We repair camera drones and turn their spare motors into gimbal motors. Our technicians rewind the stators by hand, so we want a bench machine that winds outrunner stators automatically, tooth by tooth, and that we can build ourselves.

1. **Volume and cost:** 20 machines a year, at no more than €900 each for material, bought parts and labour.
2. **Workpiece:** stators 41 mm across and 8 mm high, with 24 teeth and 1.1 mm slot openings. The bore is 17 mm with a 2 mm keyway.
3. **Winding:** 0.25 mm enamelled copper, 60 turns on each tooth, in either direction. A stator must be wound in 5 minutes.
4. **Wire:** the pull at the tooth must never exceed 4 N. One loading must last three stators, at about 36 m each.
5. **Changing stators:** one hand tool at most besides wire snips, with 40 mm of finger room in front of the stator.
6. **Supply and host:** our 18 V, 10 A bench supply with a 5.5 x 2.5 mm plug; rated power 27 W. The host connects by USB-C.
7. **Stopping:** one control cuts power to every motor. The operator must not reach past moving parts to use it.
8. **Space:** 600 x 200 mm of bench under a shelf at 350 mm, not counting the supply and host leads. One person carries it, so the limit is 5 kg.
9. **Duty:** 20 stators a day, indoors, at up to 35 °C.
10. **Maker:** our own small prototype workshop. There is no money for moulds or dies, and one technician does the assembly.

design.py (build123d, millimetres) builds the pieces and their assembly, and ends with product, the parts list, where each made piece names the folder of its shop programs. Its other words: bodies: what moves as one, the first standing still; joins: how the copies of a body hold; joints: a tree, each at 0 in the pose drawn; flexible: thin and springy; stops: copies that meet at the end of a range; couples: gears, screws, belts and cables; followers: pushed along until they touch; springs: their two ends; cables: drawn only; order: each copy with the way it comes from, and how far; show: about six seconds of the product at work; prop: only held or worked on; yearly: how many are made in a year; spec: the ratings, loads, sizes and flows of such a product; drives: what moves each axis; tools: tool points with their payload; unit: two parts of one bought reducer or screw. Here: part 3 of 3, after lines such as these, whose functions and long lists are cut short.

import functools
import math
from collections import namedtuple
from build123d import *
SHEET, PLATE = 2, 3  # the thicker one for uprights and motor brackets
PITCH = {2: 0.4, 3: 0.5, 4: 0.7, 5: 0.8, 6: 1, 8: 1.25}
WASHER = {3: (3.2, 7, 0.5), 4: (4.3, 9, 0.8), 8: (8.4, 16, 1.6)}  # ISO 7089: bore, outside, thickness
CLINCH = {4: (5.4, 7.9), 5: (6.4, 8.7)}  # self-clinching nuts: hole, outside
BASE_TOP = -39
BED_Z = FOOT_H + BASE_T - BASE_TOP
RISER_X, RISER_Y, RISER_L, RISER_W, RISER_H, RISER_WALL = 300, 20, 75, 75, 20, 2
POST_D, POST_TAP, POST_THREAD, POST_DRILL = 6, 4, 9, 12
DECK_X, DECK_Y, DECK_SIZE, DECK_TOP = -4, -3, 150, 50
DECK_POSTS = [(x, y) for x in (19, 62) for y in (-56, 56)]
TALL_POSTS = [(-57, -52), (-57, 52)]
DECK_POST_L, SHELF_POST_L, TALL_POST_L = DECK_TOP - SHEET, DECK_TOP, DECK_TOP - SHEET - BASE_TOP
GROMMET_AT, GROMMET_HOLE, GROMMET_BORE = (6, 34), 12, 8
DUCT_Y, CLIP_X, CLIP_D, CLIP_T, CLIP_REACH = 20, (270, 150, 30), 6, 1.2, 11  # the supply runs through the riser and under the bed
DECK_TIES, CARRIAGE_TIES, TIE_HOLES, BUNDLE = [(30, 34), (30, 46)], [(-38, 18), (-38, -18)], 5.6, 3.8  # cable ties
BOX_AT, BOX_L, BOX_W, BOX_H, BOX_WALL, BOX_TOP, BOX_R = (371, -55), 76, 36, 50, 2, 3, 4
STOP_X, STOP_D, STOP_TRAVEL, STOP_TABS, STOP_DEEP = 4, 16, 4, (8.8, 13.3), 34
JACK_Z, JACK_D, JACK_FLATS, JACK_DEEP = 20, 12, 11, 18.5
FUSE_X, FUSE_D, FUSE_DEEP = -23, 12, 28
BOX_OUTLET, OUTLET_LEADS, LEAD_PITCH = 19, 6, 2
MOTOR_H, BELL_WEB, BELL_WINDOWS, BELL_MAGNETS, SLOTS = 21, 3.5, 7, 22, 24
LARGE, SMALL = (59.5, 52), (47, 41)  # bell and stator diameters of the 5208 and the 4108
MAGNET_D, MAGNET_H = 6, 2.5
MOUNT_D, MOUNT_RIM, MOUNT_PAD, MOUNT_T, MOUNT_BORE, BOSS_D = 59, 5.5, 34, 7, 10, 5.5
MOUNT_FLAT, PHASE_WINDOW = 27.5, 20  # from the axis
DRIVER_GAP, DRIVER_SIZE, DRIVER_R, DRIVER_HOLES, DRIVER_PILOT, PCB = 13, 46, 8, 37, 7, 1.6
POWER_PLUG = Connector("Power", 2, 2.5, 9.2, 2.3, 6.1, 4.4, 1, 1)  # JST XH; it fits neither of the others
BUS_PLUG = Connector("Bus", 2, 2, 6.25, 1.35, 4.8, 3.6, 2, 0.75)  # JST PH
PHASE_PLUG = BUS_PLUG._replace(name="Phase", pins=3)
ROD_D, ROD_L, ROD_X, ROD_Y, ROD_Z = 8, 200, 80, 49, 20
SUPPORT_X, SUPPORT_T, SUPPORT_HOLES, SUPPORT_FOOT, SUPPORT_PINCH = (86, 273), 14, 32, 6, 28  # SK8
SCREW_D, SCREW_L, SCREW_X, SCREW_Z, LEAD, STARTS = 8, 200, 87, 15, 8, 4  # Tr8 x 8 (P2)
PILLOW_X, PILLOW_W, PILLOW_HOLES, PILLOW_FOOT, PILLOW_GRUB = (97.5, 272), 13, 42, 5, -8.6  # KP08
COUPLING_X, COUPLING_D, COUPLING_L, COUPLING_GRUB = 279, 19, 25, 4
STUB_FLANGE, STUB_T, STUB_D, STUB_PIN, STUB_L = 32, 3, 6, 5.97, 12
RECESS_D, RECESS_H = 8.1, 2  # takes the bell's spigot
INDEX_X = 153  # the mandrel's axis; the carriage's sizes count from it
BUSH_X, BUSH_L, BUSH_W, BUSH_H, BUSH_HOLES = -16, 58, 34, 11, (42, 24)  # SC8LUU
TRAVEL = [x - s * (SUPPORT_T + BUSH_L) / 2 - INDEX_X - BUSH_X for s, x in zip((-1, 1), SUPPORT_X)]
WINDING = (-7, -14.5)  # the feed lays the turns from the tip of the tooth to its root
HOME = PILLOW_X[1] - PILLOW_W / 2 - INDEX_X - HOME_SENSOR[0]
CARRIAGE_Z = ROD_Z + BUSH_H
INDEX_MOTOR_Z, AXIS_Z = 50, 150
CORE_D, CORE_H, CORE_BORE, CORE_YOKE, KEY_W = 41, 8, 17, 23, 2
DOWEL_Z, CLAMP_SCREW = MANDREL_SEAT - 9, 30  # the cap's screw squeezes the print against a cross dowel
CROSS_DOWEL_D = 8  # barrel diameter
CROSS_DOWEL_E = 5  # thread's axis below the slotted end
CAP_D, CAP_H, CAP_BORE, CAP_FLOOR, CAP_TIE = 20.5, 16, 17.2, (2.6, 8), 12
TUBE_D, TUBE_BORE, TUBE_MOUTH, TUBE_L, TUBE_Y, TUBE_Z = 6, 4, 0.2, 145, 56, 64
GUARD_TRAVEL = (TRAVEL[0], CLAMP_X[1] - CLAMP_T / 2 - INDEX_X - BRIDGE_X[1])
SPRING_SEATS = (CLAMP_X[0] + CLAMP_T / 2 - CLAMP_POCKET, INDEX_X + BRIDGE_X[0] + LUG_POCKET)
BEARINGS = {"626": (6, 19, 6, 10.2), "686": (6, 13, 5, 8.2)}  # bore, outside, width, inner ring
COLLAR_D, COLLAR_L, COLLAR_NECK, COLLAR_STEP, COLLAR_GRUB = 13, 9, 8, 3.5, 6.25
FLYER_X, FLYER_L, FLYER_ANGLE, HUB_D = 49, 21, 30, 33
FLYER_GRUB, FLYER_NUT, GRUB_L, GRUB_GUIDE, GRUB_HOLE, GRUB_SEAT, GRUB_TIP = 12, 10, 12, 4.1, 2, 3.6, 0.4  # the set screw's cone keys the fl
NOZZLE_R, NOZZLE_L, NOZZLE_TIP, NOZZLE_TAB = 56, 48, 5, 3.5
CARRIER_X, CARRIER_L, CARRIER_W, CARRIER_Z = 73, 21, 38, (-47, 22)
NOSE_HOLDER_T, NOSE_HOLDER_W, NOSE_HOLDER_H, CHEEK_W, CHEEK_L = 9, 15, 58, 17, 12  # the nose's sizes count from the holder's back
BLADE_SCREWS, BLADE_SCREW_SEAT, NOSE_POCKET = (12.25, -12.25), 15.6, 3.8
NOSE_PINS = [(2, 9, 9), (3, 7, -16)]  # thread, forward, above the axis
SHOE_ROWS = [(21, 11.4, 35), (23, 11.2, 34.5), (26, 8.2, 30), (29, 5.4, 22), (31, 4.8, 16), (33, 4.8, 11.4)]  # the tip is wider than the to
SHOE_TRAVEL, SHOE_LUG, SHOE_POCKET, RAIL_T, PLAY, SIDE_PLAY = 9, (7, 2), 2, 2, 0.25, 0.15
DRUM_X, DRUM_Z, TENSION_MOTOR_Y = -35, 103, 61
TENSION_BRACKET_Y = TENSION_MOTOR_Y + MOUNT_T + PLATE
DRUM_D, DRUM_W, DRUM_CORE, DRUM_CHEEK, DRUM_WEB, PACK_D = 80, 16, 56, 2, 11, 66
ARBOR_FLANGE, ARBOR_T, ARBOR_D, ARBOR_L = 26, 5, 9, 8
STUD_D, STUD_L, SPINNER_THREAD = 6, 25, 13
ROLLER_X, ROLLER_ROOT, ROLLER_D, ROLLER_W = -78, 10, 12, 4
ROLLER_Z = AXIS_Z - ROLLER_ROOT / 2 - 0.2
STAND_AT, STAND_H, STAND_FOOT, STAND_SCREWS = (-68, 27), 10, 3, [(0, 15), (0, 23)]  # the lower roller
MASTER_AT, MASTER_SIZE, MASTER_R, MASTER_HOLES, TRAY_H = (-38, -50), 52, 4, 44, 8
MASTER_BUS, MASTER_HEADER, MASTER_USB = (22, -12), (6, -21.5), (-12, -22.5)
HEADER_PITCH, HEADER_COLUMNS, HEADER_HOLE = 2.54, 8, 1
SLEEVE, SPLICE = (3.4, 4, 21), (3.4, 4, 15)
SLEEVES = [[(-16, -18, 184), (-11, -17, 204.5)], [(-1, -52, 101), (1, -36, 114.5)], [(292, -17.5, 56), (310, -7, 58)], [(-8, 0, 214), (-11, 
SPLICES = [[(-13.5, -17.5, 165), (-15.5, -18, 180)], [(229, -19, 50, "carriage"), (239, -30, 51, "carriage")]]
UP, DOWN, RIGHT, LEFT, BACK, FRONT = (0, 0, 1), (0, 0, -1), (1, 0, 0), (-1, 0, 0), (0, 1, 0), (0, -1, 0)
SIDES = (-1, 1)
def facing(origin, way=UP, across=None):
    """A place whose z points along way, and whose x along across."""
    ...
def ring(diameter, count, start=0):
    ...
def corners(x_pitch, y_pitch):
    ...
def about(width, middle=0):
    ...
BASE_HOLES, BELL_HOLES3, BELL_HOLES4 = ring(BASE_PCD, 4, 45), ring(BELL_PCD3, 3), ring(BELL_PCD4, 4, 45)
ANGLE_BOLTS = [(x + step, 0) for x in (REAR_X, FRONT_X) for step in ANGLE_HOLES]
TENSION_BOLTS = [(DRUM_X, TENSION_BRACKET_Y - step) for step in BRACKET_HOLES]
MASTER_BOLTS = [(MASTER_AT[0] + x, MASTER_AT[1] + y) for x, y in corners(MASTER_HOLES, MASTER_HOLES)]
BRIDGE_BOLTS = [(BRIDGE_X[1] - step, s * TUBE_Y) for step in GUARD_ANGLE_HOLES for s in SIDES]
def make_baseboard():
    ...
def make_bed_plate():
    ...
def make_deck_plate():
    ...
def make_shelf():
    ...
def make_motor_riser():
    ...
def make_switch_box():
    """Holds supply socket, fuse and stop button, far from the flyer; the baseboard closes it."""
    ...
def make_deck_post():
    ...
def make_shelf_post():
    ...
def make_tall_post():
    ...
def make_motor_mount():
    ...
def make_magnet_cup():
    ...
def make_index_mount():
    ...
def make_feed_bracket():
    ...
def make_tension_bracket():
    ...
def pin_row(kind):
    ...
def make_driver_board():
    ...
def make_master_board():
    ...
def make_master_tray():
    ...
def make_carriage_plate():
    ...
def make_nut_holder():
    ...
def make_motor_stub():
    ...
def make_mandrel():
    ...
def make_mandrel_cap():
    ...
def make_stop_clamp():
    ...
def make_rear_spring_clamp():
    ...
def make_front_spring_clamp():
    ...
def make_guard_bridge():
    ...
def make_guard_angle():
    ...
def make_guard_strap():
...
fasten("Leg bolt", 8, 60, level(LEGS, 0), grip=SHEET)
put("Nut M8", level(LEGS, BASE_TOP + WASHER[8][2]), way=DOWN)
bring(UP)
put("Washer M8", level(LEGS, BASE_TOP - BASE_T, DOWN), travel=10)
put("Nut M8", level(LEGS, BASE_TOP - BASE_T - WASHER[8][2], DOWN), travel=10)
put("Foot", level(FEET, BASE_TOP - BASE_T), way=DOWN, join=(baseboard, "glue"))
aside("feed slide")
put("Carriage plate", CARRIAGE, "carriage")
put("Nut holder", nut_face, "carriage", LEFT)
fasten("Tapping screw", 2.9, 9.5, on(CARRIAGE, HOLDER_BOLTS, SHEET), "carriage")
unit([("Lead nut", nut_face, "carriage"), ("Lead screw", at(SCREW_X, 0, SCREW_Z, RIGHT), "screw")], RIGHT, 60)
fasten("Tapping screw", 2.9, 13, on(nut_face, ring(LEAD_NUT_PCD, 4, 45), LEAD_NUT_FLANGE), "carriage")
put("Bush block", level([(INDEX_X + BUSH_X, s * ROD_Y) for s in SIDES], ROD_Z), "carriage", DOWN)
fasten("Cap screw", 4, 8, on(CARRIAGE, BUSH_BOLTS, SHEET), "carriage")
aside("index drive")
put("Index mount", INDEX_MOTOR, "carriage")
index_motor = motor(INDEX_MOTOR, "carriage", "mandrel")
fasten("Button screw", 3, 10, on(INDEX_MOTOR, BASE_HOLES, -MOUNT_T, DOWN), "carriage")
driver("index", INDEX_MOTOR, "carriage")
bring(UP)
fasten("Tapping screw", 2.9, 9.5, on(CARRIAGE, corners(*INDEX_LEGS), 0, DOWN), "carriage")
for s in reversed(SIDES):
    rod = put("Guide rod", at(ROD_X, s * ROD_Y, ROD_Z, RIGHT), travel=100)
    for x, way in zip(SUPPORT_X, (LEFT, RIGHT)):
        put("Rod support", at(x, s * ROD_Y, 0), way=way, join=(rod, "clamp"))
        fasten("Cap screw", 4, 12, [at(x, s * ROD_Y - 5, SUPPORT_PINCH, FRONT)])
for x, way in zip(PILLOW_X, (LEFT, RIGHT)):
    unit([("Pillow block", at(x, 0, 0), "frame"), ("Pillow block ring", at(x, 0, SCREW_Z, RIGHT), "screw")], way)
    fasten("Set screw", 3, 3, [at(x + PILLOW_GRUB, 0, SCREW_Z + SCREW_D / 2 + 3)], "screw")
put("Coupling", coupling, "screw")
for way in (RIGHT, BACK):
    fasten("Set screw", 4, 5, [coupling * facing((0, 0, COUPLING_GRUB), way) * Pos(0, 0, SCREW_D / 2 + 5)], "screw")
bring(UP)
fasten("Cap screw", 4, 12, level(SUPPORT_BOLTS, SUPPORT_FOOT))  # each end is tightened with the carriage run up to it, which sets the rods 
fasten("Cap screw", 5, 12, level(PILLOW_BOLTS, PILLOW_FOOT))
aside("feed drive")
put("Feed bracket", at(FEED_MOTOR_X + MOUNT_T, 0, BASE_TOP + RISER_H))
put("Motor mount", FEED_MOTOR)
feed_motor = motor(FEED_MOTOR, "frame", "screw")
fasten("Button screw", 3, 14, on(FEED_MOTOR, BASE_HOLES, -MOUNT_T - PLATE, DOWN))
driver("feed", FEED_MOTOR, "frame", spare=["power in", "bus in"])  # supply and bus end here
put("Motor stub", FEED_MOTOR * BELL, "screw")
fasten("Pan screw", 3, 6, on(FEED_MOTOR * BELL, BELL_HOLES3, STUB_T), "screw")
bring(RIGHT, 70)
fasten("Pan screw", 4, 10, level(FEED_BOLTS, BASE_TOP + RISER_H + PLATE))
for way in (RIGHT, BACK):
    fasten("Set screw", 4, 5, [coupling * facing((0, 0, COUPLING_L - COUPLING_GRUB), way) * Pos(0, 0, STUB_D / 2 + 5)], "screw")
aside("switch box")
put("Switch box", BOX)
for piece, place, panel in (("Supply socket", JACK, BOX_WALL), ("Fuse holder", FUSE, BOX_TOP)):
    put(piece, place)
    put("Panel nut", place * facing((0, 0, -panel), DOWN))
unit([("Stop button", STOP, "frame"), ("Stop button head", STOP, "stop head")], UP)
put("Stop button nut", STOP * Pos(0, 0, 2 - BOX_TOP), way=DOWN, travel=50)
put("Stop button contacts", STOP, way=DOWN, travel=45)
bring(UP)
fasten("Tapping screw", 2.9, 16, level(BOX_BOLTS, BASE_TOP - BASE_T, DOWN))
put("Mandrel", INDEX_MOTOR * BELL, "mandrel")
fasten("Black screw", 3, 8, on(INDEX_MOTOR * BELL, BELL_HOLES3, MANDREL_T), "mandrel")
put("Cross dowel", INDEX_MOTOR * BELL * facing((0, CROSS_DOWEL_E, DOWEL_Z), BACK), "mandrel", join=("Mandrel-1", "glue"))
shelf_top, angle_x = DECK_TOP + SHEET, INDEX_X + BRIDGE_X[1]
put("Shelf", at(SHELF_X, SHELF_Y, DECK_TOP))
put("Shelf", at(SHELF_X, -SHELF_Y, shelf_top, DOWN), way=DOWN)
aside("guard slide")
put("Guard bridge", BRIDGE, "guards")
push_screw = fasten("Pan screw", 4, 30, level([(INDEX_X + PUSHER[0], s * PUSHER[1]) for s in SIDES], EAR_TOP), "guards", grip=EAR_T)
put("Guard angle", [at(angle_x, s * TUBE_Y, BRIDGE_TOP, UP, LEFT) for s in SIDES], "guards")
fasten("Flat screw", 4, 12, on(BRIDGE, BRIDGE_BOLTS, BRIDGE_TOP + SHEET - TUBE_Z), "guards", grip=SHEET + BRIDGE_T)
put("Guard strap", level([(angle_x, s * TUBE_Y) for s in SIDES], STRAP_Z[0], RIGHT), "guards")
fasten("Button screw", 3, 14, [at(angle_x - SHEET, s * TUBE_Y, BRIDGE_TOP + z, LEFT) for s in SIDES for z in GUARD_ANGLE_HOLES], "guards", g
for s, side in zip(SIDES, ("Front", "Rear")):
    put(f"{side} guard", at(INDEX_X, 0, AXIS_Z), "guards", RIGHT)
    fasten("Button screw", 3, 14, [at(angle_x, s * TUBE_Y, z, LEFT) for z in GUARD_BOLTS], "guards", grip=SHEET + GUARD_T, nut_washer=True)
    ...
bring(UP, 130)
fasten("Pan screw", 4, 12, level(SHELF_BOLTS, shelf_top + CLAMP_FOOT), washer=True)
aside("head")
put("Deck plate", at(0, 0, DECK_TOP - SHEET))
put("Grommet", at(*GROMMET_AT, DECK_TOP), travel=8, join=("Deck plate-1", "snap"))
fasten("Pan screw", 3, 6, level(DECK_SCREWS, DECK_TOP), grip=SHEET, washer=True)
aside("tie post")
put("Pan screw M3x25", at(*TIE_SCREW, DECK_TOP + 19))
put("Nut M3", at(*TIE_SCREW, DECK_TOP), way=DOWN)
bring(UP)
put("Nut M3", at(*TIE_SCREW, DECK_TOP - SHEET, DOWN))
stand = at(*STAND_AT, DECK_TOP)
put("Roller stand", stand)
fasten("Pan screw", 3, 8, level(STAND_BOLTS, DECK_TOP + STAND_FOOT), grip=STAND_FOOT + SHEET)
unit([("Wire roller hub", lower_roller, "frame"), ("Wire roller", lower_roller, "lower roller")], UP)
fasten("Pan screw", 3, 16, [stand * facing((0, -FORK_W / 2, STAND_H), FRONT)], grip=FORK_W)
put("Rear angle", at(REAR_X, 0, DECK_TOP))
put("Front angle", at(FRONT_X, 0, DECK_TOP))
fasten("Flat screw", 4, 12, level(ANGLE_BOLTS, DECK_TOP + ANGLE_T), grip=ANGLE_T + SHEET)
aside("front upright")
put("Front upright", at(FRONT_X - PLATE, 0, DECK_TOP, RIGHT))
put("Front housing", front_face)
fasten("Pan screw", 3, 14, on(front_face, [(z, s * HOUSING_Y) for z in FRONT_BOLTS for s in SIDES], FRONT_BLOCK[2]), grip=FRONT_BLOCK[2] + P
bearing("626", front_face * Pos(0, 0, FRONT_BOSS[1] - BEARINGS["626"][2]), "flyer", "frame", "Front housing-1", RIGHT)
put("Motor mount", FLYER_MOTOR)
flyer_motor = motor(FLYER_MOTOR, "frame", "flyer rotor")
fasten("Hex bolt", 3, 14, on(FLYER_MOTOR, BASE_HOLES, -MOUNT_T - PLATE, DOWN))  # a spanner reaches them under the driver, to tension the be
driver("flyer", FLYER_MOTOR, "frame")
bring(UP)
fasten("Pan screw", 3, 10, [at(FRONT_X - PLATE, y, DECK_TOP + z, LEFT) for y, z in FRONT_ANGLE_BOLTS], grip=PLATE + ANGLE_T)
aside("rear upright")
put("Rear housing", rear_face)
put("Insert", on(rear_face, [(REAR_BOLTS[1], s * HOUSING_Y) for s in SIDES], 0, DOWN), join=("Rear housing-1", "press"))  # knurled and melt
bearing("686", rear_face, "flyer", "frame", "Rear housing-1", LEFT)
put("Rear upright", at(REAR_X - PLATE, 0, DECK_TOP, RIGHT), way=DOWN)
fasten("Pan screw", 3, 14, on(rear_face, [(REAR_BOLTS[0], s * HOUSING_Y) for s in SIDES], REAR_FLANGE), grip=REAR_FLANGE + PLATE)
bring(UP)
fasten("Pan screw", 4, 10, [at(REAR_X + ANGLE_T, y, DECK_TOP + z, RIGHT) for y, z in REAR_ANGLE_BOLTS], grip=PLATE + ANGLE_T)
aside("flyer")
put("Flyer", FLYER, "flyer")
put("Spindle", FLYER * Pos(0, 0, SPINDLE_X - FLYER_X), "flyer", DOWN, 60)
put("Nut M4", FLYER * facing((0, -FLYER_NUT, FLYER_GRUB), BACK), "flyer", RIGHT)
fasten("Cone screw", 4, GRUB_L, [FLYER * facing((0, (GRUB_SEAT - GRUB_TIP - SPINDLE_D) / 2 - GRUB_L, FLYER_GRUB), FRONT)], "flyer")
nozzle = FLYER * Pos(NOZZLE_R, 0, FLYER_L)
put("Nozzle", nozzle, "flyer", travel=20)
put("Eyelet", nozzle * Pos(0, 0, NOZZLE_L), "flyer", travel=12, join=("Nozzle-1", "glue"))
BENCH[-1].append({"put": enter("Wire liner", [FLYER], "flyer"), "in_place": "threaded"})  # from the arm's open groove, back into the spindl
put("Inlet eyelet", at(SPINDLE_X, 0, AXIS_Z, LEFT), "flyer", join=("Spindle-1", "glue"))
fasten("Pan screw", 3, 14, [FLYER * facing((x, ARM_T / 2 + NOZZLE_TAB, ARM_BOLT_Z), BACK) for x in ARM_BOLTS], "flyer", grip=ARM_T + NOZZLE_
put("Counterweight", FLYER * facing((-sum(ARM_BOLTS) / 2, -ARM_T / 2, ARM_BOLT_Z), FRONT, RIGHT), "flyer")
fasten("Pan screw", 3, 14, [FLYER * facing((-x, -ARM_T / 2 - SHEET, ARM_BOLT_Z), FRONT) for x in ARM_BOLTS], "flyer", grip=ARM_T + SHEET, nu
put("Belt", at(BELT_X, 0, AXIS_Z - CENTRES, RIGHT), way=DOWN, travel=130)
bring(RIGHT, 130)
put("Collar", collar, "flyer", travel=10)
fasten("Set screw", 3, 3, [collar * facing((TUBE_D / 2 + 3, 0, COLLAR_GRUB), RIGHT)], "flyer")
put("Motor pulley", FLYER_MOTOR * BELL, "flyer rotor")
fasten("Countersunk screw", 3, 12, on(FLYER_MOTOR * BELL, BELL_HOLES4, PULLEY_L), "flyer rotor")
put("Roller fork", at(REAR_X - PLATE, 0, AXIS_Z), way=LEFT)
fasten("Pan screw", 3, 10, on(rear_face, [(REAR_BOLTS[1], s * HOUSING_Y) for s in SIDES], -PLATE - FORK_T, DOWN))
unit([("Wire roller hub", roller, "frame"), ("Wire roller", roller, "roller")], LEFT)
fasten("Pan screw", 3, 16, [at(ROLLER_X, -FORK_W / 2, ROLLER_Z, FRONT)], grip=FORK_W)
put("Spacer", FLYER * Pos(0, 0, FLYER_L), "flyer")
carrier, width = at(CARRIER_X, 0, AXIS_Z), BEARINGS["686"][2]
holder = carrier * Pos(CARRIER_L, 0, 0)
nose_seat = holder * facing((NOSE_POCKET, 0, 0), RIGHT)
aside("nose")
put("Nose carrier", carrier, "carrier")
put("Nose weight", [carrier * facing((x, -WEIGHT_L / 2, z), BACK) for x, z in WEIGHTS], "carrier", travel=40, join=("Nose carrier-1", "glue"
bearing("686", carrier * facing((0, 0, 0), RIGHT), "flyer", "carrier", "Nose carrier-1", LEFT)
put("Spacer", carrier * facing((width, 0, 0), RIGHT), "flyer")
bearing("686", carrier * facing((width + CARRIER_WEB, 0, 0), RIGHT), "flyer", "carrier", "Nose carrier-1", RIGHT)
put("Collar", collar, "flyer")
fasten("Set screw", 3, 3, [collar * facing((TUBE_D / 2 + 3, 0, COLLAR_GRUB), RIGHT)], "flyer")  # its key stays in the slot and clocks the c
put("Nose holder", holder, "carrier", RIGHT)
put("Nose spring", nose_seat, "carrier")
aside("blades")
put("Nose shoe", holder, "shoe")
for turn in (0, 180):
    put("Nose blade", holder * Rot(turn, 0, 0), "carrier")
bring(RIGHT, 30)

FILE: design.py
for d, x, z in NOSE_PINS:
    fasten("Pan screw", d, 20, [holder * facing((x, -CHEEK_W / 2, z), FRONT)], "carrier", grip=CHEEK_W, washer=d == 3)
fasten("Tapping screw", 2.2, 16, [carrier * facing((BLADE_SCREW_SEAT, 0, z), LEFT) for z in BLADE_SCREWS], "carrier")
bring(RIGHT, 30)

# The head goes onto its posts
put("Tension bracket", at(DRUM_X, TENSION_BRACKET_Y, DECK_TOP, UP, FRONT))
fasten("Pan screw", 4, 10, level(TENSION_BOLTS, DECK_TOP + PLATE), grip=PLATE + SHEET)
bring(path=[[-4, 0, 0], [0, 0, 160]])
fasten("Pan screw", 4, 8, level(DECK_POSTS + TALL_POSTS, DECK_TOP))

# Tension motor and wire drum
aside("tension drive")
put("Motor mount", TENSION_MOTOR)
tension_motor = motor(TENSION_MOTOR, "frame", "drum", "4108")
put("Drum arbor", TENSION_MOTOR * BELL, "drum")
fasten("Pan screw", 3, 8, on(TENSION_MOTOR * BELL, BELL_HOLES4, ARBOR_T), "drum")
bring(path=[[0, -7, 0], [0, 0, 130]])
fasten("Button screw", 3, 14, on(TENSION_MOTOR, BASE_HOLES, -MOUNT_T - PLATE, DOWN))
driver("tension", TENSION_MOTOR, "frame", spare=["power in"])
drum = TENSION_MOTOR * BELL * Pos(0, 0, ARBOR_T)
aside("full drum")
put("Wire drum", drum, "drum")
BENCH[-1].append({"put": enter("Wire pack", [drum * Pos(0, 0, DRUM_CHEEK)], "drum"), "in_place": "wound"})
JOINS.append(["Wire pack-1", "Wire drum-1", "linked"])
bring(path=[[0, -3.4, 0], [0, 0, 130]])
fasten("Set screw", STUD_D, STUD_L, [TENSION_MOTOR * BELL * Pos(0, 0, RECESS_H + STUD_L)], "drum")  # its socket faces out: it is unscrewed to lift the drum away
put("Spinner nut", drum * Pos(0, 0, DRUM_WEB), "drum", travel=15)  # it only clamps the drum; no torque passes through its thread

# Master board
put("Master tray", at(*MASTER_AT, DECK_TOP))
master_bus = MASTER * Pos(*MASTER_BUS, PCB)
header = MASTER * Pos(*MASTER_HEADER, PCB)
usb = MASTER * facing((MASTER_USB[0], MASTER_USB[1] - 3.7, PCB + 1.6), FRONT, RIGHT)
aside("master")
put("Master board", MASTER)
put("Master socket", master_bus, join=("Master board-1", "solder"))
put("Pin header", header, join=("Master board-1", "solder"))
put("USB socket", usb, way=BACK, join=("Master board-1", "solder"))
bring(UP)
fasten("Pan screw", 3, 16, level(MASTER_BOLTS, DECK_TOP + TRAY_H + PCB), grip=PCB + TRAY_H + SHEET)

# Plugs, and the stator to be wound
put("USB plug", usb, join=("USB socket-1", "press"))
header_plug = header * Pos((2 - HEADER_COLUMNS) * HEADER_PITCH / 2, 0, HEADER_PITCH)
put("Header plug", header_plug, join=("Pin header-1", "press"))
master_port = master_bus * facing((BUS_PLUG.height / 2, 0, 0), LEFT)
put("Bus plug", master_port, way=RIGHT, join=("Master socket-1", "press"))
for piece, spans in (("Cable sleeve", SLEEVES), ("Splice sleeve", SPLICES)):
    for start, end in spans:
        sleeve = Location(Plane(spot(*start[:3]), z_dir=Vector(end[:3]) - Vector(start[:3])))
        BENCH[-1].append({"put": enter(piece, [sleeve], (start + ("frame",))[3]), "in_place": "threaded"})
for plate, body, places in (("Deck plate-1", "frame", level(DECK_TIES, DECK_TOP)),
                            ("Carriage plate-1", "carriage", [place * Rot(0, 0, 90) for place in on(CARRIAGE, CARRIAGE_TIES, SHEET)])):
    ties = enter("Cable tie", places, body)
    BENCH[-1].append({"put": ties, "in_place": "tied"})
    JOINS.extend([tie, plate, "linked"] for tie in ties)
cap = at(INDEX_X, 0, AXIS_Z + CORE_H / 2)
put("Stator core", cap * Pos(0, 0, -CORE_H), "mandrel")
put("Mandrel cap", cap, "mandrel")
fasten("Pan screw", 4, CLAMP_SCREW, [cap * Pos(0, 0, CAP_FLOOR[1])], "mandrel")


def copies(piece, part):
    return [place * part for place in PLACES[piece]]


# ---------------------------------------------------------------- harness

def terminal(body, plug, kind, pin):
    """Where a lead leaves the back of its plug."""
    return [body, point(plug, kind.front + kind.grip, pin_row(kind)[pin][1], kind.height / 2), heading(plug, RIGHT)]


def tag(place, x, y, depth):
    """A solder tag behind a part in the switch box."""
    return ["frame", point(place, x, y, -depth), heading(place, DOWN)]


def passing(way, shift=(0, 0, 0)):
    """Points of a wire from (x, y, z) or (x, y, z, body); it runs straight through sleeves and ties."""
    straight = {p: [list(Vector(ends[1][:3]) - Vector(ends[0][:3]))] for ends in [*SLEEVES, *SPLICES, power_tied, bus_tied, power_carried, bus_carried] for p in ends}
    return [[(p + ("frame",))[3], spot(*(a + b for a, b in zip(p, shift))), *straight.get(p, [])] for p in way]


def lead(colour, d, start, between, end):
    return {"d": d, "finish": f"{colour} plastic", "through": [start, *between, [*end[:2], [-v for v in end[2]]]]}


def pair(wires, start, way, end, apart):
    """Two wires side by side between two plugs, each given as (body, place)."""
    d, colours, kind = wires
    return [lead(colour, d, terminal(*start, kind, pin), passing(way, [side * v for v in apart]), terminal(*end, kind, pin)) for pin, (side, colour) in enumerate(zip(SIDES, colours))]


def phase_leads(place, body):
    """From the coils through the mount's window and round the driver's edge."""
    way = [(PHASE_WINDOW, 5.4, DOWN), (PHASE_WINDOW, -5, DOWN), (25, -9.4, FRONT), (29.5, -13.2, DOWN)]
    return [{"d": 1, "finish": "black plastic", "through": [*[[body, point(place, -x, -out, z), heading(place, along)] for out, z, along in way],
                                                            [*terminal(body, port(place, "phases"), PHASE_PLUG, pin)[:2], heading(place, BACK)]]}
            for pin, (_, x) in enumerate(pin_row(PHASE_PLUG))]


def trunk(k):
    """The way of the switch box's lead k: flat through its outlet and the riser, then bundled in the clips under the bed."""
    offset, (dy, dz) = (k - (OUTLET_LEADS - 1) / 2) * LEAD_PITCH, sorted(ring(2 * LEAD_PITCH, OUTLET_LEADS, 10))[k]
    x, wall, floor = BOX_AT[0] + BOX_OUTLET + offset, BOX_AT[1] + BOX_W / 2, BASE_TOP + 0.85
    return [*[["frame", spot(x, y, floor), list(BACK)] for y in (wall - BOX_WALL - 1, wall + 1)], ["frame", spot(x, 0, floor + 2), list(BACK)],
            *[["frame", spot(end, DUCT_Y + offset, floor + 3), list(LEFT)] for end in (RISER_X + RISER_L - 5, RISER_X)],
            *[["frame", spot(end, round(DUCT_Y + dy, 1), round(BASE_TOP + CLIP_T + CLIP_D / 2 + dz, 1)), list(LEFT)] for clip in CLIP_X for end in (clip + 5, clip - 5)]]


def branch(first, beside, way, end, apart):
    """A supply pair from the switch box up through the deck's grommet, beside its middle, and on to a driver."""
    d, colours, kind = POWER
    leads = []
    starts = [[stop_out], [jack_minus, *passing([(385, -53 - 2 * first, -29), (387 + 2 * first, -50 - first, -36)])]]
    for pin, (side, colour, (start, *in_box)) in enumerate(zip(SIDES, colours, starts)):
        rise = [["frame", spot(GROMMET_AT[0] + side, GROMMET_AT[1] + beside, z), list(UP)] for z in (DECK_TOP - SHEET - 3, DECK_TOP + 2)]
        between = [*in_box, *trunk(first + 2 * pin), *passing([(0, 25, -28), (-10, 31, -2), (-3, 34, 24)], (side, beside, 0)), *rise, *passing(way, [side * v for v in apart])]
        leads.append(lead(colour, d, start, between, terminal(*end, kind, pin)))
    return leads


POWER, BUS = (1.8, ("red", "black"), POWER_PLUG), (1.4, ("yellow", "green"), BUS_PLUG)
jack_plus, jack_minus = [tag(JACK, x, 0, JACK_DEEP) for x in (0, -4)]
fuse_in, fuse_out = [tag(FUSE, 0, 3.5 * s, FUSE_DEEP) for s in SIDES]
sense_in, sense_out, stop_in, stop_out = [tag(STOP, x, y, STOP_DEEP) for x, y in corners(*STOP_TABS)]
master_ground, master_sense = [["frame", point(header_plug, -HEADER_PITCH / 2, y, 14), list(UP)] for y in about(HEADER_PITCH)]

power_tied, bus_tied = [[(x + way * run, y, DECK_TOP + BUNDLE / 2) for run in (3, -3)] for way, (x, y) in zip(SIDES, DECK_TIES)]
power_carried, bus_carried = [[(INDEX_X + x, y + run, CARRIAGE_Z + SHEET + BUNDLE / 2, "carriage") for run in (3, -3)] for x, y in CARRIAGE_TIES]
HARNESS = [
    lead("red", POWER[0], jack_plus, passing([(386, -59, -22), (381, -67, -27), (364, -68, -27), (351, -62, -26)]), fuse_in),
    lead("red", POWER[0], fuse_out, passing([(353, -53, -28), (368, -59, -33)]), stop_in),
    lead("black", BUS[0], jack_minus, passing([(383, -58, -29), (374, -63, -35)]), sense_in),
    lead("purple", BUS[0], sense_out, [*passing([(374, -48, -36)]), *trunk(0), *passing([(-15, 19, -28), (-55, 24, 15), (-88, 6, 50), (-74, -14, 88), (-42, -56, 103), (-39, -68, 92)])], master_sense),
    lead("orange", BUS[0], jack_minus, [*passing([(388, -62, -30), (394, -56, -36)]), *trunk(5), *passing([(-15, 22, -28), (-55, 20, 12), (-88, -8, 46), (-78, -29, 70), (-56, -56, 90), (-45, -69, 90)])], master_ground),
    *branch(1, -1.5, [(7, 25, 59), (9, 15, 61)], ("frame", port(FLYER_MOTOR, "power in")), (1, 0, 0)),
    *branch(2, 1.5, [(13, 35, 58.5), *power_tied, (47, 31, 55), (63, 13, 62), (74, -3, 59), (85, -12, 52), (96, -12, 45), (101, 0, 42), (101, 20, 42), (98, 56, 42), (105, 64, 42), (113, 56, 42),
                     (114, 34, 41, "carriage"), *power_carried, (115, 0, 36, "carriage"), (119, -8, 35.5, "carriage")], ("carriage", port(INDEX_MOTOR, "power in")), (0, 0, -1)),
    *pair(POWER, ("frame", port(FLYER_MOTOR, "power out")), [(9, 2, 139), (5, -9, 151), (2, -11, 187), (-2, -6, 208), (-7, 1, 220), (-16, 13, 217), (-21, 32, 198), (-26, 56, 170), (-26, 72, 148)], ("frame", port(TENSION_MOTOR, "power out")), (1.1, 0, 0)),
    *pair(BUS, ("frame", port(FLYER_MOTOR, "bus out")), [(7, -14, 138), (-4, -16, 150), *SPLICES[0], *SLEEVES[0], (-8, -10, 214), *SLEEVES[3], (-17, 30, 191), (-30, 50, 167), (-41, 72, 143)], ("frame", port(TENSION_MOTOR, "bus out")), (0.8, 0, 0)),
    *pair(BUS, ("frame", master_port), [(-12, -61, 82), *SLEEVES[1], (0, -27, 111), (-1, -24, 94), (-3, -22, 68), (3, -16, 59)], ("frame", port(FLYER_MOTOR, "bus in")), (0.8, 0, 0)),
    *pair(BUS, ("carriage", port(INDEX_MOTOR, "bus in")), [(121, 9, 37, "carriage"), (116, 2, 41, "carriage"), (114, -8, 38, "carriage"), *bus_carried, (115, -34, 41, "carriage"), (113, -62, 42), (105, -71, 43), (97, -62, 44), (99, -38, 48), (102, 10, 52), (96, 27, 53), (88, 34, 56), (76, 42, 61), (52, 46, 55), *bus_tied, (5, 47, 53), (-12, 62, 56), (-19, 84, 59), (-40, 84, 64)], ("frame", port(TENSION_MOTOR, "bus in")), (0, 0, 0.8)),  # the loop under the front shelf pays out over the feed's whole travel
    *pair(POWER, ("carriage", port(INDEX_MOTOR, "power out")), [(191, -5, 36, "carriage"), (205, -3, 35, "carriage"), (227, -8, 36), (250, -22, 40), (271, -31, 44), (291, -31, 50), (315, -26, 57), (333, -21, 72), (346, -13, 68)], ("frame", port(FEED_MOTOR, "power out")), (0, -1, 0)),
    *pair(BUS, ("carriage", port(INDEX_MOTOR, "bus out")), [(186, 10, 39, "carriage"), (190, 9, 48, "carriage"), (200, 4, 51, "carriage"), (217, -6, 50), *SPLICES[1], (250, -35, 52), (266, -32, 54), *SLEEVES[2], (331, 3, 70), (346, 9, 65)], ("frame", port(FEED_MOTOR, "bus out")), (0, -0.6, 0.5)),
    *phase_leads(FEED_MOTOR, "frame"), *phase_leads(INDEX_MOTOR, "carriage"), *phase_leads(FLYER_MOTOR, "frame"), *phase_leads(TENSION_MOTOR, "frame"),
    {"d": 4, "finish": "black rubber", "through": [["frame", point(usb, 0, 0, 32), list(FRONT)], ["frame", spot(-54, -130, 40)], ["frame", spot(-60, -140, -20)], ["frame", spot(-70, -175, 2 - BED_Z), list(FRONT)]]},
]
wrap = AXIS_Z - ROLLER_Z
WINDING_WIRE = {"d": 0.25, "finish": "copper", "through": [
    ["frame", spot(DRUM_X + 12, STAND_AT[1], DRUM_Z - 31), [-0.93, 0, -0.36]], ["frame", point(stand, 0.36 * wrap, 0, STAND_H - 0.93 * wrap), [-0.93, 0, -0.36]],
    ["frame", point(stand, -0.6 * wrap, 0, STAND_H - 0.8 * wrap), [-0.8, 0, 0.6]], ["frame", point(stand, -wrap, 0, STAND_H), [-0.1, 0, 1]], ["frame", point(stand, -wrap - 1, -1.5, STAND_H + 8), [-0.12, -0.3, 1]],
    ["frame", spot(ROLLER_X - wrap, 0, ROLLER_Z), list(UP)], ["frame", spot(ROLLER_X, 0, AXIS_Z), list(RIGHT)],
    *[["flyer", point(FLYER, *(edge @ 0)), heading(FLYER, edge % 0)] for edge in LINER_LINE.order_edges()],
    ["flyer", point(nozzle, 0, 0, NOZZLE_L), list(RIGHT)], ["flyer", point(nozzle, -1.5, 0, NOZZLE_L + 3), [0.63, -0.75, -0.2]],
    ["mandrel", point(cap, 0, CAP_D / 2, CAP_TIE), [0.3, -0.9, -0.1]], ["mandrel", point(cap, 1.5, 6, CAP_H + 2), [0.1, -0.5, 1]], ["mandrel", point(cap, 0, -CAP_BORE / 2, CAP_H - 1)]]}


# ---------------------------------------------------------------- bill of materials

def thread(d, start, end, male=False, pitch=None):
    return {"male": male, "d": d, "pitch": pitch or PITCH[d], "from": list(start), "to": list(end)}


def made(material, finish, *names, **more):
    return {name: {"folder": name.lower().replace(" ", "_"), "material": material, "finish": finish, **more} for name in names}


def bought(name, material, finish, grams, *threads):
    return {"bought": name, "material": material, "finish": finish, "grams": grams, **({"threads": list(threads)} if threads else {})}


def post_threads(length):
    return [thread(4, (0, 0, 0), (0, 0, POST_THREAD)), thread(4, (0, 0, length), (0, 0, length - POST_THREAD))]


def motor_pieces(size, turns, grams, bell_holes):
    name = f"brushless outrunner motor {size}, {turns} turns, 18 V 1.2 A"
    return {f"Motor {size} base": bought(name, "aluminium", "black anodised", 11, *[thread(3, (x, y, 0), (x, y, 4)) for x, y in BASE_HOLES]),
            f"Motor {size} bearing": bought(name, "bearing steel", "steel", 2),
            f"Motor {size} windings": bought(name, "copper on silicon steel", "copper", grams[0]),
            f"Motor {size} bell": bought(name, "aluminium and steel", "black anodised", grams[1], *[thread(3, (x, y, MOTOR_H), (x, y, MOTOR_H - BELL_WEB)) for x, y in bell_holes])}


STOP_BUTTON = "emergency stop button 16 mm, 30 mm head, twist release, 2 NC, 5 A"
STANDARDS = {"Pan screw": ("ISO7045", "zinc steel"), "Cap screw": ("ISO4762", "blackened steel"), "Button screw": ("ISO7380", "zinc steel"),
             "Countersunk screw": ("ISO10642", "zinc steel"), "Set screw": ("ISO4026", "blackened steel"), "Tapping screw": ("TAPPING", "zinc steel"),
             "Leg bolt": ("ISO4017", "zinc steel"), "Hex bolt": ("ISO4017", "zinc steel"), "Nut": ("ISO4032", "zinc steel"), "Lock nut": ("ISO10511", "zinc steel"), "Washer": ("ISO7089", "zinc steel")}
FASTENERS = {f"{kind} {size}": {"bought": f"{STANDARDS[kind][0]} {size}", "finish": STANDARDS[kind][1]} for kind, _, size in (name.rpartition(" ") for name in PLACES) if kind in STANDARDS and size[-1].isdigit()}

if __name__ == "__main__":
    assembly = Compound(children=[
        *copies("Baseboard", make_baseboard()),  # Baseboard
        *copies("Motor riser", make_motor_riser()),  # Motor riser
        *copies("Clinch nut M4", make_clinch_nut(4)),  # Clinch nut M4
        *copies("Cable clip", make_cable_clip()),  # Cable clip
        *copies("Pan screw M4x20", make_pan_screw(4, 20)),  # Pan screw M4x20
        *copies("Tall post", make_tall_post()),  # Tall post
        *copies("Washer M4", make_ring(*WASHER[4])),  # Washer M4
        *copies("Pan screw M4x16", make_pan_screw(4, 16)),  # Pan screw M4x16
        *copies("Nut M4", make_nut(4)),  # Nut M4
        *copies("Washer M8", make_ring(*WASHER[8])),  # Washer M8
        *copies("Bed plate", make_bed_plate()),  # Bed plate
        *copies("Deck post", make_deck_post()),  # Deck post
        *copies("Shelf post", make_shelf_post()),  # Shelf post
        *copies("Pan screw M4x8", make_pan_screw(4, 8)),  # Pan screw M4x8
        *copies("Pan screw M3x6", make_pan_screw(3, 6)),  # Pan screw M3x6
        *copies("Nut M3", make_nut(3)),  # Nut M3
        *copies("Leg bolt M8x60", make_hex_bolt(8, 60)),  # Leg bolt M8x60
        *copies("Nut M8", make_nut(8)),  # Nut M8
        *copies("Foot", make_foot()),  # Foot
        *copies("Carriage plate", make_carriage_plate()),  # Carriage plate
        *copies("Nut holder", make_nut_holder()),  # Nut holder
        *copies("Tapping screw 2.9x9.5", make_pan_screw(2.9, 9.5)),  # Tapping screw 2.9x9.5
        *copies("Lead nut", make_lead_nut()),  # Lead nut
        *copies("Lead screw", make_lead_screw()),  # Lead screw
        *copies("Tapping screw 2.9x13", make_pan_screw(2.9, 13)),  # Tapping screw 2.9x13
        *copies("Bush block", make_bush_block()),  # Bush block
        *copies("Cap screw M4x8", make_cap_screw(4, 8)),  # Cap screw M4x8
        *copies("Index mount", make_index_mount()),  # Index mount
        *copies("Motor 5208 base", make_motor_base()),  # Motor 5208 base
        *copies("Motor 5208 bell", make_motor_bell(LARGE)),  # Motor 5208 bell
        *copies("Motor 5208 windings", make_motor_windings(LARGE)),  # Motor 5208 windings
        *copies("Motor 5208 bearing", make_motor_bearing()),  # Motor 5208 bearing
        *copies("Magnet cup", make_magnet_cup()),  # Magnet cup
        *copies("Sensor magnet", make_disc(MAGNET_D, MAGNET_H)),  # Sensor magnet
        *copies("Button screw M3x10", make_button_screw(10)),  # Button screw M3x10
        *copies("Driver board", make_driver_board()),  # Driver board
        *copies("Power socket", make_socket(POWER_PLUG)),  # Power socket
        *copies("Power plug", make_plug(POWER_PLUG)),  # Power plug
        *copies("Bus socket", make_socket(BUS_PLUG)),  # Bus socket
        *copies("Bus plug", make_plug(BUS_PLUG)),  # Bus plug
        *copies("Phase socket", make_socket(PHASE_PLUG)),  # Phase socket
        *copies("Phase plug", make_plug(PHASE_PLUG)),  # Phase plug
        *copies("Tapping screw 2.2x6.5", make_pan_screw(2.2, 6.5)),  # Tapping screw 2.2x6.5
        *copies("Guide rod", make_guide_rod()),  # Guide rod
        *copies("Rod support", make_rod_support()),  # Rod support
        *copies("Cap screw M4x12", make_cap_screw(4, 12)),  # Cap screw M4x12
        *copies("Pillow block", make_pillow_block()),  # Pillow block
        *copies("Pillow block ring", make_pillow_ring()),  # Pillow block ring
        *copies("Set screw M3x3", make_set_screw(3, 3)),  # Set screw M3x3
        *copies("Coupling", make_coupling()),  # Coupling
        *copies("Set screw M4x5", make_set_screw(4, 5)),  # Set screw M4x5
        *copies("Cap screw M5x12", make_cap_screw(5, 12)),  # Cap screw M5x12
        *copies("Clinch nut M5", make_clinch_nut(5)),  # Clinch nut M5
        *copies("Feed bracket", make_feed_bracket()),  # Feed bracket
        *copies("Motor mount", make_motor_mount()),  # Motor mount
        *copies("Button screw M3x14", make_button_screw(14)),  # Button screw M3x14
        *copies("Motor stub", make_motor_stub()),  # Motor stub
        *copies("Pan screw M4x10", make_pan_screw(4, 10)),  # Pan screw M4x10
        *copies("Switch box", make_switch_box()),  # Switch box
        *copies("Supply socket", make_supply_socket()),  # Supply socket
        *copies("Panel nut", make_nut(JACK_D, (14, 4.3))),  # Panel nut
        *copies("Fuse holder", make_fuse_holder()),  # Fuse holder
        *copies("Stop button", make_stop_body()),  # Stop button
        *copies("Stop button head", make_stop_head()),  # Stop button head
        *copies("Stop button nut", make_stop_nut()),  # Stop button nut
        *copies("Stop button contacts", make_stop_contacts()),  # Stop button contacts
        *copies("Tapping screw 2.9x16", make_pan_screw(2.9, 16)),  # Tapping screw 2.9x16
        *copies("Mandrel", make_mandrel()),  # Mandrel
        *copies("Black screw M3x8", make_flat_screw(3, 8)),  # Black screw M3x8
        *copies("Flat screw M4x12", make_flat_screw(4, 12)),  # Flat screw M4x12
        *copies("Cross dowel", make_cross_dowel_barrel()),  # Cross dowel
        *copies("Insert", make_insert()),  # Insert
        *copies("Shelf", make_shelf()),  # Shelf
        *copies("Guard bridge", make_guard_bridge()),  # Guard bridge
        *copies("Pan screw M4x30", make_pan_screw(4, 30)),  # Pan screw M4x30
        *copies("Guard angle", make_guard_angle()),  # Guard angle
        *copies("Washer M3", make_ring(*WASHER[3])),  # Washer M3
        *copies("Guard strap", make_guard_strap()),  # Guard strap
        *copies("Front guard", make_front_guard()),  # Front guard
        *copies("Slide tube", make_slide_tube()),  # Slide tube
        *copies("Guard spring", make_guard_spring()),  # Guard spring
        *copies("Front spring clamp", make_front_spring_clamp()),  # Front spring clamp
        *copies("Stop clamp", make_stop_clamp()),  # Stop clamp
        *copies("Pan screw M3x16", make_pan_screw(3, 16)),  # Pan screw M3x16
        *copies("Rear guard", make_rear_guard()),  # Rear guard
        *copies("Rear spring clamp", make_rear_spring_clamp()),  # Rear spring clamp
        *copies("Pan screw M4x12", make_pan_screw(4, 12)),  # Pan screw M4x12
        *copies("Deck plate", make_deck_plate()),  # Deck plate
        *copies("Pan screw M3x25", make_pan_screw(3, 25)),  # Pan screw M3x25
        *copies("Grommet", make_grommet()),  # Grommet
        *copies("Roller stand", make_roller_stand()),  # Roller stand
        *copies("Pan screw M3x8", make_pan_screw(3, 8)),  # Pan screw M3x8
        *copies("Eyelet", make_eyelet()),  # Eyelet
        *copies("Rear angle", make_rear_angle()),  # Rear angle
        *copies("Front angle", make_front_angle()),  # Front angle
        *copies("Front upright", make_front_upright()),  # Front upright
        *copies("Front housing", make_front_housing()),  # Front housing
        *copies("Pan screw M3x14", make_pan_screw(3, 14)),  # Pan screw M3x14
        *copies("Bearing 626 inner", make_inner_ring("626")),  # Bearing 626 inner
        *copies("Bearing 626 outer", make_outer_ring("626")),  # Bearing 626 outer
        *copies("Hex bolt M3x14", make_hex_bolt(3, 14)),  # Hex bolt M3x14
        *copies("Pan screw M3x10", make_pan_screw(3, 10)),  # Pan screw M3x10
        *copies("Rear housing", make_rear_housing()),  # Rear housing
        *copies("Bearing 686 inner", make_inner_ring("686")),  # Bearing 686 inner
        *copies("Bearing 686 outer", make_outer_ring("686")),  # Bearing 686 outer
        *copies("Rear upright", make_rear_upright()),  # Rear upright
        *copies("Flyer", make_flyer()),  # Flyer
        *copies("Spindle", make_spindle()),  # Spindle
        *copies("Cone screw M4x12", make_cone_screw()),  # Cone screw M4x12
        *copies("Wire liner", make_wire_liner()),  # Wire liner
        *copies("Inlet eyelet", make_inlet_eyelet()),  # Inlet eyelet
        *copies("Nozzle", make_nozzle()),  # Nozzle
        *copies("Lock nut M3", make_lock_nut()),  # Lock nut M3
        *copies("Counterweight", make_counterweight()),  # Counterweight
        *copies("Belt", make_belt()),  # Belt
        *copies("Collar", make_collar()),  # Collar
        *copies("Motor pulley", make_motor_pulley()),  # Motor pulley
        *copies("Countersunk screw M3x12", make_countersunk_screw(12)),  # Countersunk screw M3x12
        *copies("Roller fork", make_roller_fork()),  # Roller fork
        *copies("Wire roller hub", make_ring(3, 6.7, ROLLER_W)),  # Wire roller hub
        *copies("Wire roller", make_roller()),  # Wire roller
        *copies("Spacer", make_spacer()),  # Spacer
        *copies("Nose carrier", make_nose_carrier()),  # Nose carrier
        *copies("Nose weight", make_nose_weight()),  # Nose weight
        *copies("Nose holder", make_nose_holder()),  # Nose holder
        *copies("Nose spring", make_nose_spring()),  # Nose spring
        *copies("Nose shoe", make_nose_shoe()),  # Nose shoe
        *copies("Nose blade", make_nose_blade()),  # Nose blade
        *copies("Pan screw M2x20", make_pan_screw(2, 20)),  # Pan screw M2x20
        *copies("Nut M2", make_nut(2)),  # Nut M2
        *copies("Pan screw M3x20", make_pan_screw(3, 20)),  # Pan screw M3x20
        *copies("Tapping screw 2.2x16", make_pan_screw(2.2, 16)),  # Tapping screw 2.2x16
        *copies("Tension bracket", make_tension_bracket()),  # Tension bracket
        *copies("Motor 4108 base", make_motor_base()),  # Motor 4108 base
        *copies("Motor 4108 bell", make_motor_bell(SMALL)),  # Motor 4108 bell
        *copies("Motor 4108 windings", make_motor_windings(SMALL)),  # Motor 4108 windings
        *copies("Motor 4108 bearing", make_motor_bearing()),  # Motor 4108 bearing
        *copies("Drum arbor", make_drum_arbor()),  # Drum arbor
        *copies("Wire drum", make_wire_drum()),  # Wire drum
        *copies("Wire pack", make_ring(DRUM_CORE, PACK_D, DRUM_W - 2 * DRUM_CHEEK)),  # Wire pack
        *copies("Spinner nut", make_spinner_nut()),  # Spinner nut
        *copies("Set screw M6x25", make_set_screw(6, 25)),  # Set screw M6x25
        *copies("Master tray", make_master_tray()),  # Master tray
        *copies("Master board", make_master_board()),  # Master board
        *copies("Master socket", make_upright_socket(BUS_PLUG)),  # Master socket
        *copies("Pin header", make_pin_header()),  # Pin header
        *copies("USB socket", make_usb_socket()),  # USB socket
        *copies("USB plug", make_usb_plug()),  # USB plug
        *copies("Header plug", make_header_plug()),  # Header plug
        *copies("Cable sleeve", make_ring(*SLEEVE)),  # Cable sleeve
        *copies("Splice sleeve", make_ring(*SPLICE)),  # Splice sleeve
        *copies("Cable tie", make_cable_tie()),  # Cable tie
        *copies("Stator core", make_stator_core()),  # Stator core
        *copies("Mandrel cap", make_mandrel_cap()),  # Mandrel cap
    ])

product = {
    "name": "Flyer winder for outrunner stators",
    "yearly": 20,
    "pieces": {
        **made("plywood", "birch", "Baseboard"),
        **made("aluminium 5052-H32", "aluminium", "Bed plate", "Deck plate", "Shelf", "Carriage plate", "Rear upright", "Front upright", "Guard strap", "Feed bracket", "Tension bracket"),
        **made("aluminium 6063-T6", "aluminium", "Rear angle", "Front angle", "Guard angle", "Motor riser"),
        **made("aluminium 6061-T6", "aluminium", "Motor stub", "Spacer", "Magnet cup"),
        **made("stainless steel 303", "stainless steel", "Drum arbor", threads=[thread(STUD_D, (0, 0, ARBOR_L), (0, 0, RECESS_H))]),

        **made("stainless steel 303", "stainless steel", "Collar", threads=[thread(3, (COLLAR_D / 2, 0, COLLAR_GRUB), (TUBE_D / 2, 0, COLLAR_GRUB))]),
        **made("brass C360", "brass", "Deck post", threads=post_threads(DECK_POST_L)),
        **made("stainless steel 303", "stainless steel", "Shelf post", threads=post_threads(SHELF_POST_L)),
        **made("brass C360", "brass", "Tall post", threads=post_threads(TALL_POST_L)),
        **made("stainless steel 304", "stainless steel", "Spindle", "Slide tube", "Counterweight", "Nose weight"),
        **made("spring steel", "steel", "Guard spring", "Nose spring"),
        **made("PETG", "black plastic", "Motor mount", "Index mount", "Nut holder", "Mandrel", "Mandrel cap", "Stop clamp", "Rear spring clamp", "Front spring clamp", "Guard bridge", "Rear guard", "Front guard",
               "Rear housing", "Front housing", "Motor pulley", "Flyer", "Nozzle", "Nose carrier", "Nose holder", "Nose blade", "Nose shoe", "Roller fork", "Roller stand", "Master tray", "Switch box"),
        **made("PETG", "white plastic", "Wire drum"),
        **made("FR4", "green plastic", "Driver board", "Master board"),
        **motor_pieces("5208", 75, (92, 58), BELL_HOLES3 + BELL_HOLES4),
        **motor_pieces("4108", 60, (60, 42), BELL_HOLES4),
        **{f"Bearing {size} {part}": {"bought": f"BEARING {size}"} for size in BEARINGS for part in ("inner", "outer")},
        **FASTENERS,
        **{f"Clinch nut M{d}": {"bought": f"CLINCH M{d}"} for d in CLINCH},
        "Black screw M3x8": bought("countersunk screw DIN 965 M3 x 8, cross recess", "steel", "blackened steel", 0.45, thread(3, (0, 0, -1.7), (0, 0, -8), True)),
        "Flat screw M4x12": bought("countersunk screw DIN 965 M4 x 12, cross recess", "steel", "zinc steel", 1.2, thread(4, (0, 0, -2.2), (0, 0, -12), True)),
        "Cone screw M4x12": bought("set screw ISO 4027 M4 x 12, cone point", "steel", "blackened steel", 0.8, thread(4, (0, 0, 0), (0, 0, 2 - GRUB_L), True)),
        "Cross dowel": bought("cross dowel barrel nut M4, 8 x 10, slotted, steel", "mild steel S235", "zinc steel", 3.3, thread(4, *[(x, 0, -CROSS_DOWEL_E) for x in about(CROSS_DOWEL_D)])),
        "Insert": {"bought": "INSERT M3x4"},
        "Foot": {"bought": "FOOT 20x13"},
        "Sensor magnet": {"bought": "MAGNET 6x2.5"},
        "Guide rod": bought("linear shaft 8 h6 x 200, hardened and ground", "hardened shaft steel", "chrome", 79),
        "Rod support": bought("shaft support SK8", "aluminium", "aluminium", 24, thread(4, (0, 0.6, SUPPORT_PINCH), (0, 9, SUPPORT_PINCH))),
        "Bush block": bought("linear bearing block SC8LUU, 431 N", "aluminium", "aluminium", 102, *[thread(4, (x, y, BUSH_H), (x, y, BUSH_H - 8)) for x, y in corners(*BUSH_HOLES)]),
        "Pillow block": bought("pillow block bearing KP08", "zinc", "zinc", 30),
        "Pillow block ring": bought("pillow block bearing KP08", "bearing steel", "steel", 8, thread(3, (6, 0, PILLOW_GRUB), (SCREW_D / 2, 0, PILLOW_GRUB))),
        "Lead screw": bought("lead screw Tr8 x 8, 200 long, with flange nut", "stainless steel 304", "stainless steel", 61),
        "Lead nut": bought("lead screw Tr8 x 8, 200 long, with flange nut", "brass", "brass", 12),
        "Coupling": bought("beam coupling 19 x 25, bores 6 and 8", "aluminium", "aluminium", 14,
                           *[thread(4, (i * COUPLING_D / 2, j * COUPLING_D / 2, z), (i * d / 2, j * d / 2, z)) for z, d in ((COUPLING_GRUB, SCREW_D), (COUPLING_L - COUPLING_GRUB, STUB_D)) for i, j in ((1, 0), (0, 1))]),
        "Belt": {**bought("timing belt round-tooth 2 mm, 6 wide, endless, 200 long, 100 teeth", "rubber", "black rubber", 1.5), "flexible": True},
        "Wire roller": bought("V-groove guide bearing V623ZZ", "bearing steel", "steel", 2),
        "Wire roller hub": bought("V-groove guide bearing V623ZZ", "bearing steel", "steel", 0.8),
        "Wire liner": {**bought("PTFE tube 1 x 2, 230 long, black", "PTFE", "black plastic", 1.2), "flexible": True},
        "Eyelet": bought("ceramic wire eyelet with trumpet mouth, shank 2.4, polished", "alumina ceramic", "dark grey ceramic", 0.06),
        "Inlet eyelet": bought("ceramic wire eyelet, shank 3.9, polished", "alumina ceramic", "dark grey ceramic", 0.1),
        "Spinner nut": bought("propeller spinner nut M6", "aluminium", "black anodised", 7, thread(STUD_D, (0, 0, 0), (0, 0, SPINNER_THREAD))),
        "Wire pack": {**bought("enamelled copper wire 0.25, 150 m", "copper", "copper", 66), "prop": True},
        "Stator core": bought("stator core 4108, 24 teeth, epoxy coated", "electrical steel", "#3f9b45 paint", 34),
        **{f"{kind.name} {part}": bought(f"JST {series} {part}, {kind.pins} pins, {amps} A", "PA6", "white plastic", 0.05 * amps * kind.pins)
           for kind, series, amps in ((POWER_PLUG, "XH", 3), (BUS_PLUG, "PH", 2), (PHASE_PLUG, "PH", 2)) for part in ("socket", "plug")},
        "Cable sleeve": {**bought("heat-shrink sleeve 4.8, 21 long", "polyolefin", "#2fae84 plastic", 0.08), "flexible": True},
        "Splice sleeve": {**bought("heat-shrink sleeve 4.8, 15 long", "polyolefin", "yellow plastic", 0.06), "flexible": True},
        "Master socket": bought("JST PH top-entry socket, 2 pins, 2 A", "PA6", "white plastic", 0.2),
        "Pin header": bought("pin header, two rows of 8, pitch 2.54, key pin drawn", "PBT", "black plastic", 0.9),
        "Header plug": bought("crimp plug, two rows of 2, pitch 2.54, with keying peg", "PBT", "black plastic", 0.5),
        "USB socket": bought("USB-C socket, 16 pins", "stainless steel 304", "nickel", 0.6),
        "USB plug": bought("USB-C plug, moulded on its host cable", "PVC", "black plastic", 3),
        "Cable tie": bought("cable tie, 2.5 wide, 80 N", "PA66", "black plastic", 0.1),
        "Cable clip": bought("nylon P-clip 6 mm, 10 wide, M4, black", "PA6", "black plastic", 0.65),
        "Grommet": {**bought("rubber grommet for a 12 mm hole, 12 x 8, 2 mm panel", "rubber", "black rubber", 0.95), "flexible": True},
        "Supply socket": bought("DC power socket DC-022 for a 5.5 x 2.5 plug, 24 V 5 A", "PA6", "black plastic", 2.5, thread(JACK_D, (0, 0, -14), (0, 0, 0), True, 1)),
        "Fuse holder": bought("panel fuse holder M12 with fuse 5 x 20, T 3.15 A", "PA6", "black plastic", 6, thread(FUSE_D, (0, 0, -10), (0, 0, 0), True, 1)),
        "Panel nut": bought("panel nut M12 x 1", "brass", "nickel", 2, thread(JACK_D, (0, 0, 0), (0, 0, 4.3), pitch=1)),
        "Stop button": bought(STOP_BUTTON, "PA6", "yellow plastic", 5, thread(STOP_D, (0, 0, -9.5), (0, 0, -0.5), True, 1)),
        "Stop button head": bought(STOP_BUTTON, "PA6", "red plastic", 6),
        "Stop button nut": bought(STOP_BUTTON, "PA6", "grey plastic", 1.5, thread(STOP_D, (0, 0, -5.9), (0, 0, -2), pitch=1)),
        "Stop button contacts": bought(STOP_BUTTON, "PA6", "grey plastic", 5),
    },
    "bodies": BODIES,
    "joins": JOINS,
    "joints": [
        {"name": "feed", "type": "slide", "on": "frame", "moves": "carriage", "at": spot(INDEX_X + BUSH_X, -ROD_Y, ROD_Z), "axis": RIGHT, "range": TRAVEL},  # without power the springs of guards and shoe ease it back from its left stop
        {"name": "screw", "type": "hinge", "on": "frame", "moves": "screw", "at": spot(PILLOW_X[1], 0, SCREW_Z), "axis": RIGHT},
        {"name": "index", "type": "hinge", "on": "carriage", "moves": "mandrel", "at": point(INDEX_MOTOR, 0, 0, 8), "axis": UP},
        {"name": "flyer", "type": "hinge", "on": "frame", "moves": "flyer", "at": spot(FLYER_X - 3, 0, AXIS_Z), "axis": RIGHT},
        {"name": "flyer rotor", "type": "hinge", "on": "frame", "moves": "flyer rotor", "at": point(FLYER_MOTOR, 0, 0, 8), "axis": RIGHT},
        {"name": "tension", "type": "hinge", "on": "frame", "moves": "drum", "at": point(TENSION_MOTOR, 0, 0, 8), "axis": BACK},
        {"name": "carrier", "type": "hinge", "on": "flyer", "moves": "carrier", "at": spot(CARRIER_X + 6, 0, AXIS_Z), "axis": RIGHT},
        {"name": "nose", "type": "slide", "on": "carrier", "moves": "shoe", "at": point(holder, SHOE_ROWS[1][0], 0, 0), "axis": RIGHT, "range": [-SHOE_TRAVEL, 0]},
        {"name": "guards", "type": "slide", "on": "frame", "moves": "guards", "at": spot(angle_x, -TUBE_Y, TUBE_Z), "axis": RIGHT, "range": GUARD_TRAVEL},  # the carriage sets the left end
        {"name": "roller", "type": "hinge", "on": "frame", "moves": "roller", "at": spot(ROLLER_X, 0, ROLLER_Z), "axis": BACK},
        {"name": "lower roller", "type": "hinge", "on": "frame", "moves": "lower roller", "at": point(stand, 0, 0, STAND_H), "axis": BACK},
        {"name": "stop", "type": "slide", "on": "frame", "moves": "stop head", "at": point(STOP, 0, 0, 5), "axis": DOWN, "range": [0, STOP_TRAVEL]},
    ],
    "stops": [{"joint": "feed", "at": TRAVEL[0], "between": ["Bush block-2", "Rod support-1"]},
              {"joint": "feed", "at": TRAVEL[1], "between": ["Bush block-2", "Rod support-2"]},
              {"joint": "guards", "at": GUARD_TRAVEL[1], "between": ["Guard bridge-1", "Stop clamp-1"]},
              {"joint": "nose", "at": 0, "between": ["Nose shoe-1", "Nose blade-1"]},
              {"joint": "nose", "at": -SHOE_TRAVEL, "between": ["Nose shoe-1", "Nose blade-1"]}],
    "couples": [{"follows": "screw", "drive": "feed", "ratio": -360 / LEAD, "between": ["Lead screw-1", "Lead nut-1"], "unit": True},
                {"follows": "flyer rotor", "drive": "flyer", "between": ["Motor pulley-1", "Flyer-1"], "belt": "Belt-1"}],
    "followers": [{"joint": "guards", "between": [push_screw, "Index mount-1"], "toward": 1},
                  {"joint": "nose", "between": ["Nose shoe-1", "Stator core-1"], "toward": 1}],
    "springs": [*[{"copy": f"Guard spring-{k + 1}", "from": ["frame", spot(SPRING_SEATS[0], s * TUBE_Y, TUBE_Z)], "to": ["guards", spot(SPRING_SEATS[1], s * TUBE_Y, TUBE_Z)]} for k, s in enumerate(SIDES)],
                {"copy": "Nose spring-1", "from": ["carrier", point(nose_seat, 0, 0, 0)], "to": ["shoe", point(holder, SHOE_ROWS[0][0] + SHOE_POCKET, 0, 0)]}],
    # Torques are those of a like motor
    "drives": [{"joint": "feed", "by": feed_motor, "rated": 40, "peak": 50, "speed": 70},  # 0.15 N m on an 8 mm lead at 35 % efficiency
               {"joint": "index", "by": index_motor, "rated": 0.15, "peak": 0.18, "speed": 720},
               {"joint": "flyer", "by": flyer_motor, "rated": 0.15, "peak": 0.18, "speed": 3060},
               {"joint": "tension", "by": tension_motor, "rated": 0.12, "peak": 0.18, "speed": 3060}],
    "tools": [{"on": "Mandrel-1", "at": spot(INDEX_X, 0, AXIS_Z), "payload_kg": 0.06}],
    # 18 V from a 10 A bench supply; rated 1.5 A, 0.6 A in winding, 4.8 A with all four motors at their peak: supply socket, T 3.15 A fuse, stop button (its first NC contact cuts all four drives).
    # Two branches, red and black (AWG 22, JST XH, 3 A), of 2.4 A peak each: flyer, then tension; index, then feed.
    # 3.3 V, 0.1 A on each driver, from its own step-down converter behind a fuse and a clamp diode that takes the braking surge. 5 V, 0.1 A from the host's USB feeds the master alone.
    # Each motor: three phase leads to the 3-pin socket of the driver behind it (DRV8313, 2.5 A). A shunt measures its current: the bridge cuts off at 1.3 A, and the mean over five minutes is held to 0.5 A (3.8 W, under 40 K on the printed mounts).
    # Each encoder: an MT6701 on that driver, facing the shaft's magnet. No brakes. The feed's home: a reflex sensor on the index driver sees the right pillow block at HOME, away from the nose; the encoder gives the rest.
    # CAN, yellow and green (AWG 26, JST PH): master, flyer, tension, index, feed; 120 ohms at master and feed. Orange: common ground. Purple: the stop button's second NC contact, to ground; no 18 V reaches the master.
    # The drum holds back with 0.05 N m: 1.5 N in the wire there, and 2.4 N at the tooth after liner and eyelet.
    "cables": [*HARNESS, WINDING_WIRE],
    "order": ORDER,
    "show": [{"move": {"feed": HOME}, "seconds": 1.4},
             {"move": {"feed": 18, "index": 90}, "seconds": 1.2},
             {"move": {"feed": WINDING[0]}, "seconds": 0.4},
             {"move": {"feed": WINDING[1], "flyer": 1080, "carrier": -1080, "tension": 120, "roller": 780, "lower roller": 780}, "seconds": 1.5, "steady": True},
             {"move": {"feed": 18}, "seconds": 0.5},
             {"move": {"index": 105}, "seconds": 0.3},
             {"move": {"feed": WINDING[0]}, "seconds": 0.4},
             {"move": {"feed": WINDING[1], "flyer": 0, "carrier": 0, "tension": 240, "roller": 1560, "lower roller": 1560}, "seconds": 1.5, "steady": True}],
    "spec": {"grams": 3300, "volts": 18, "watts": 27},
}
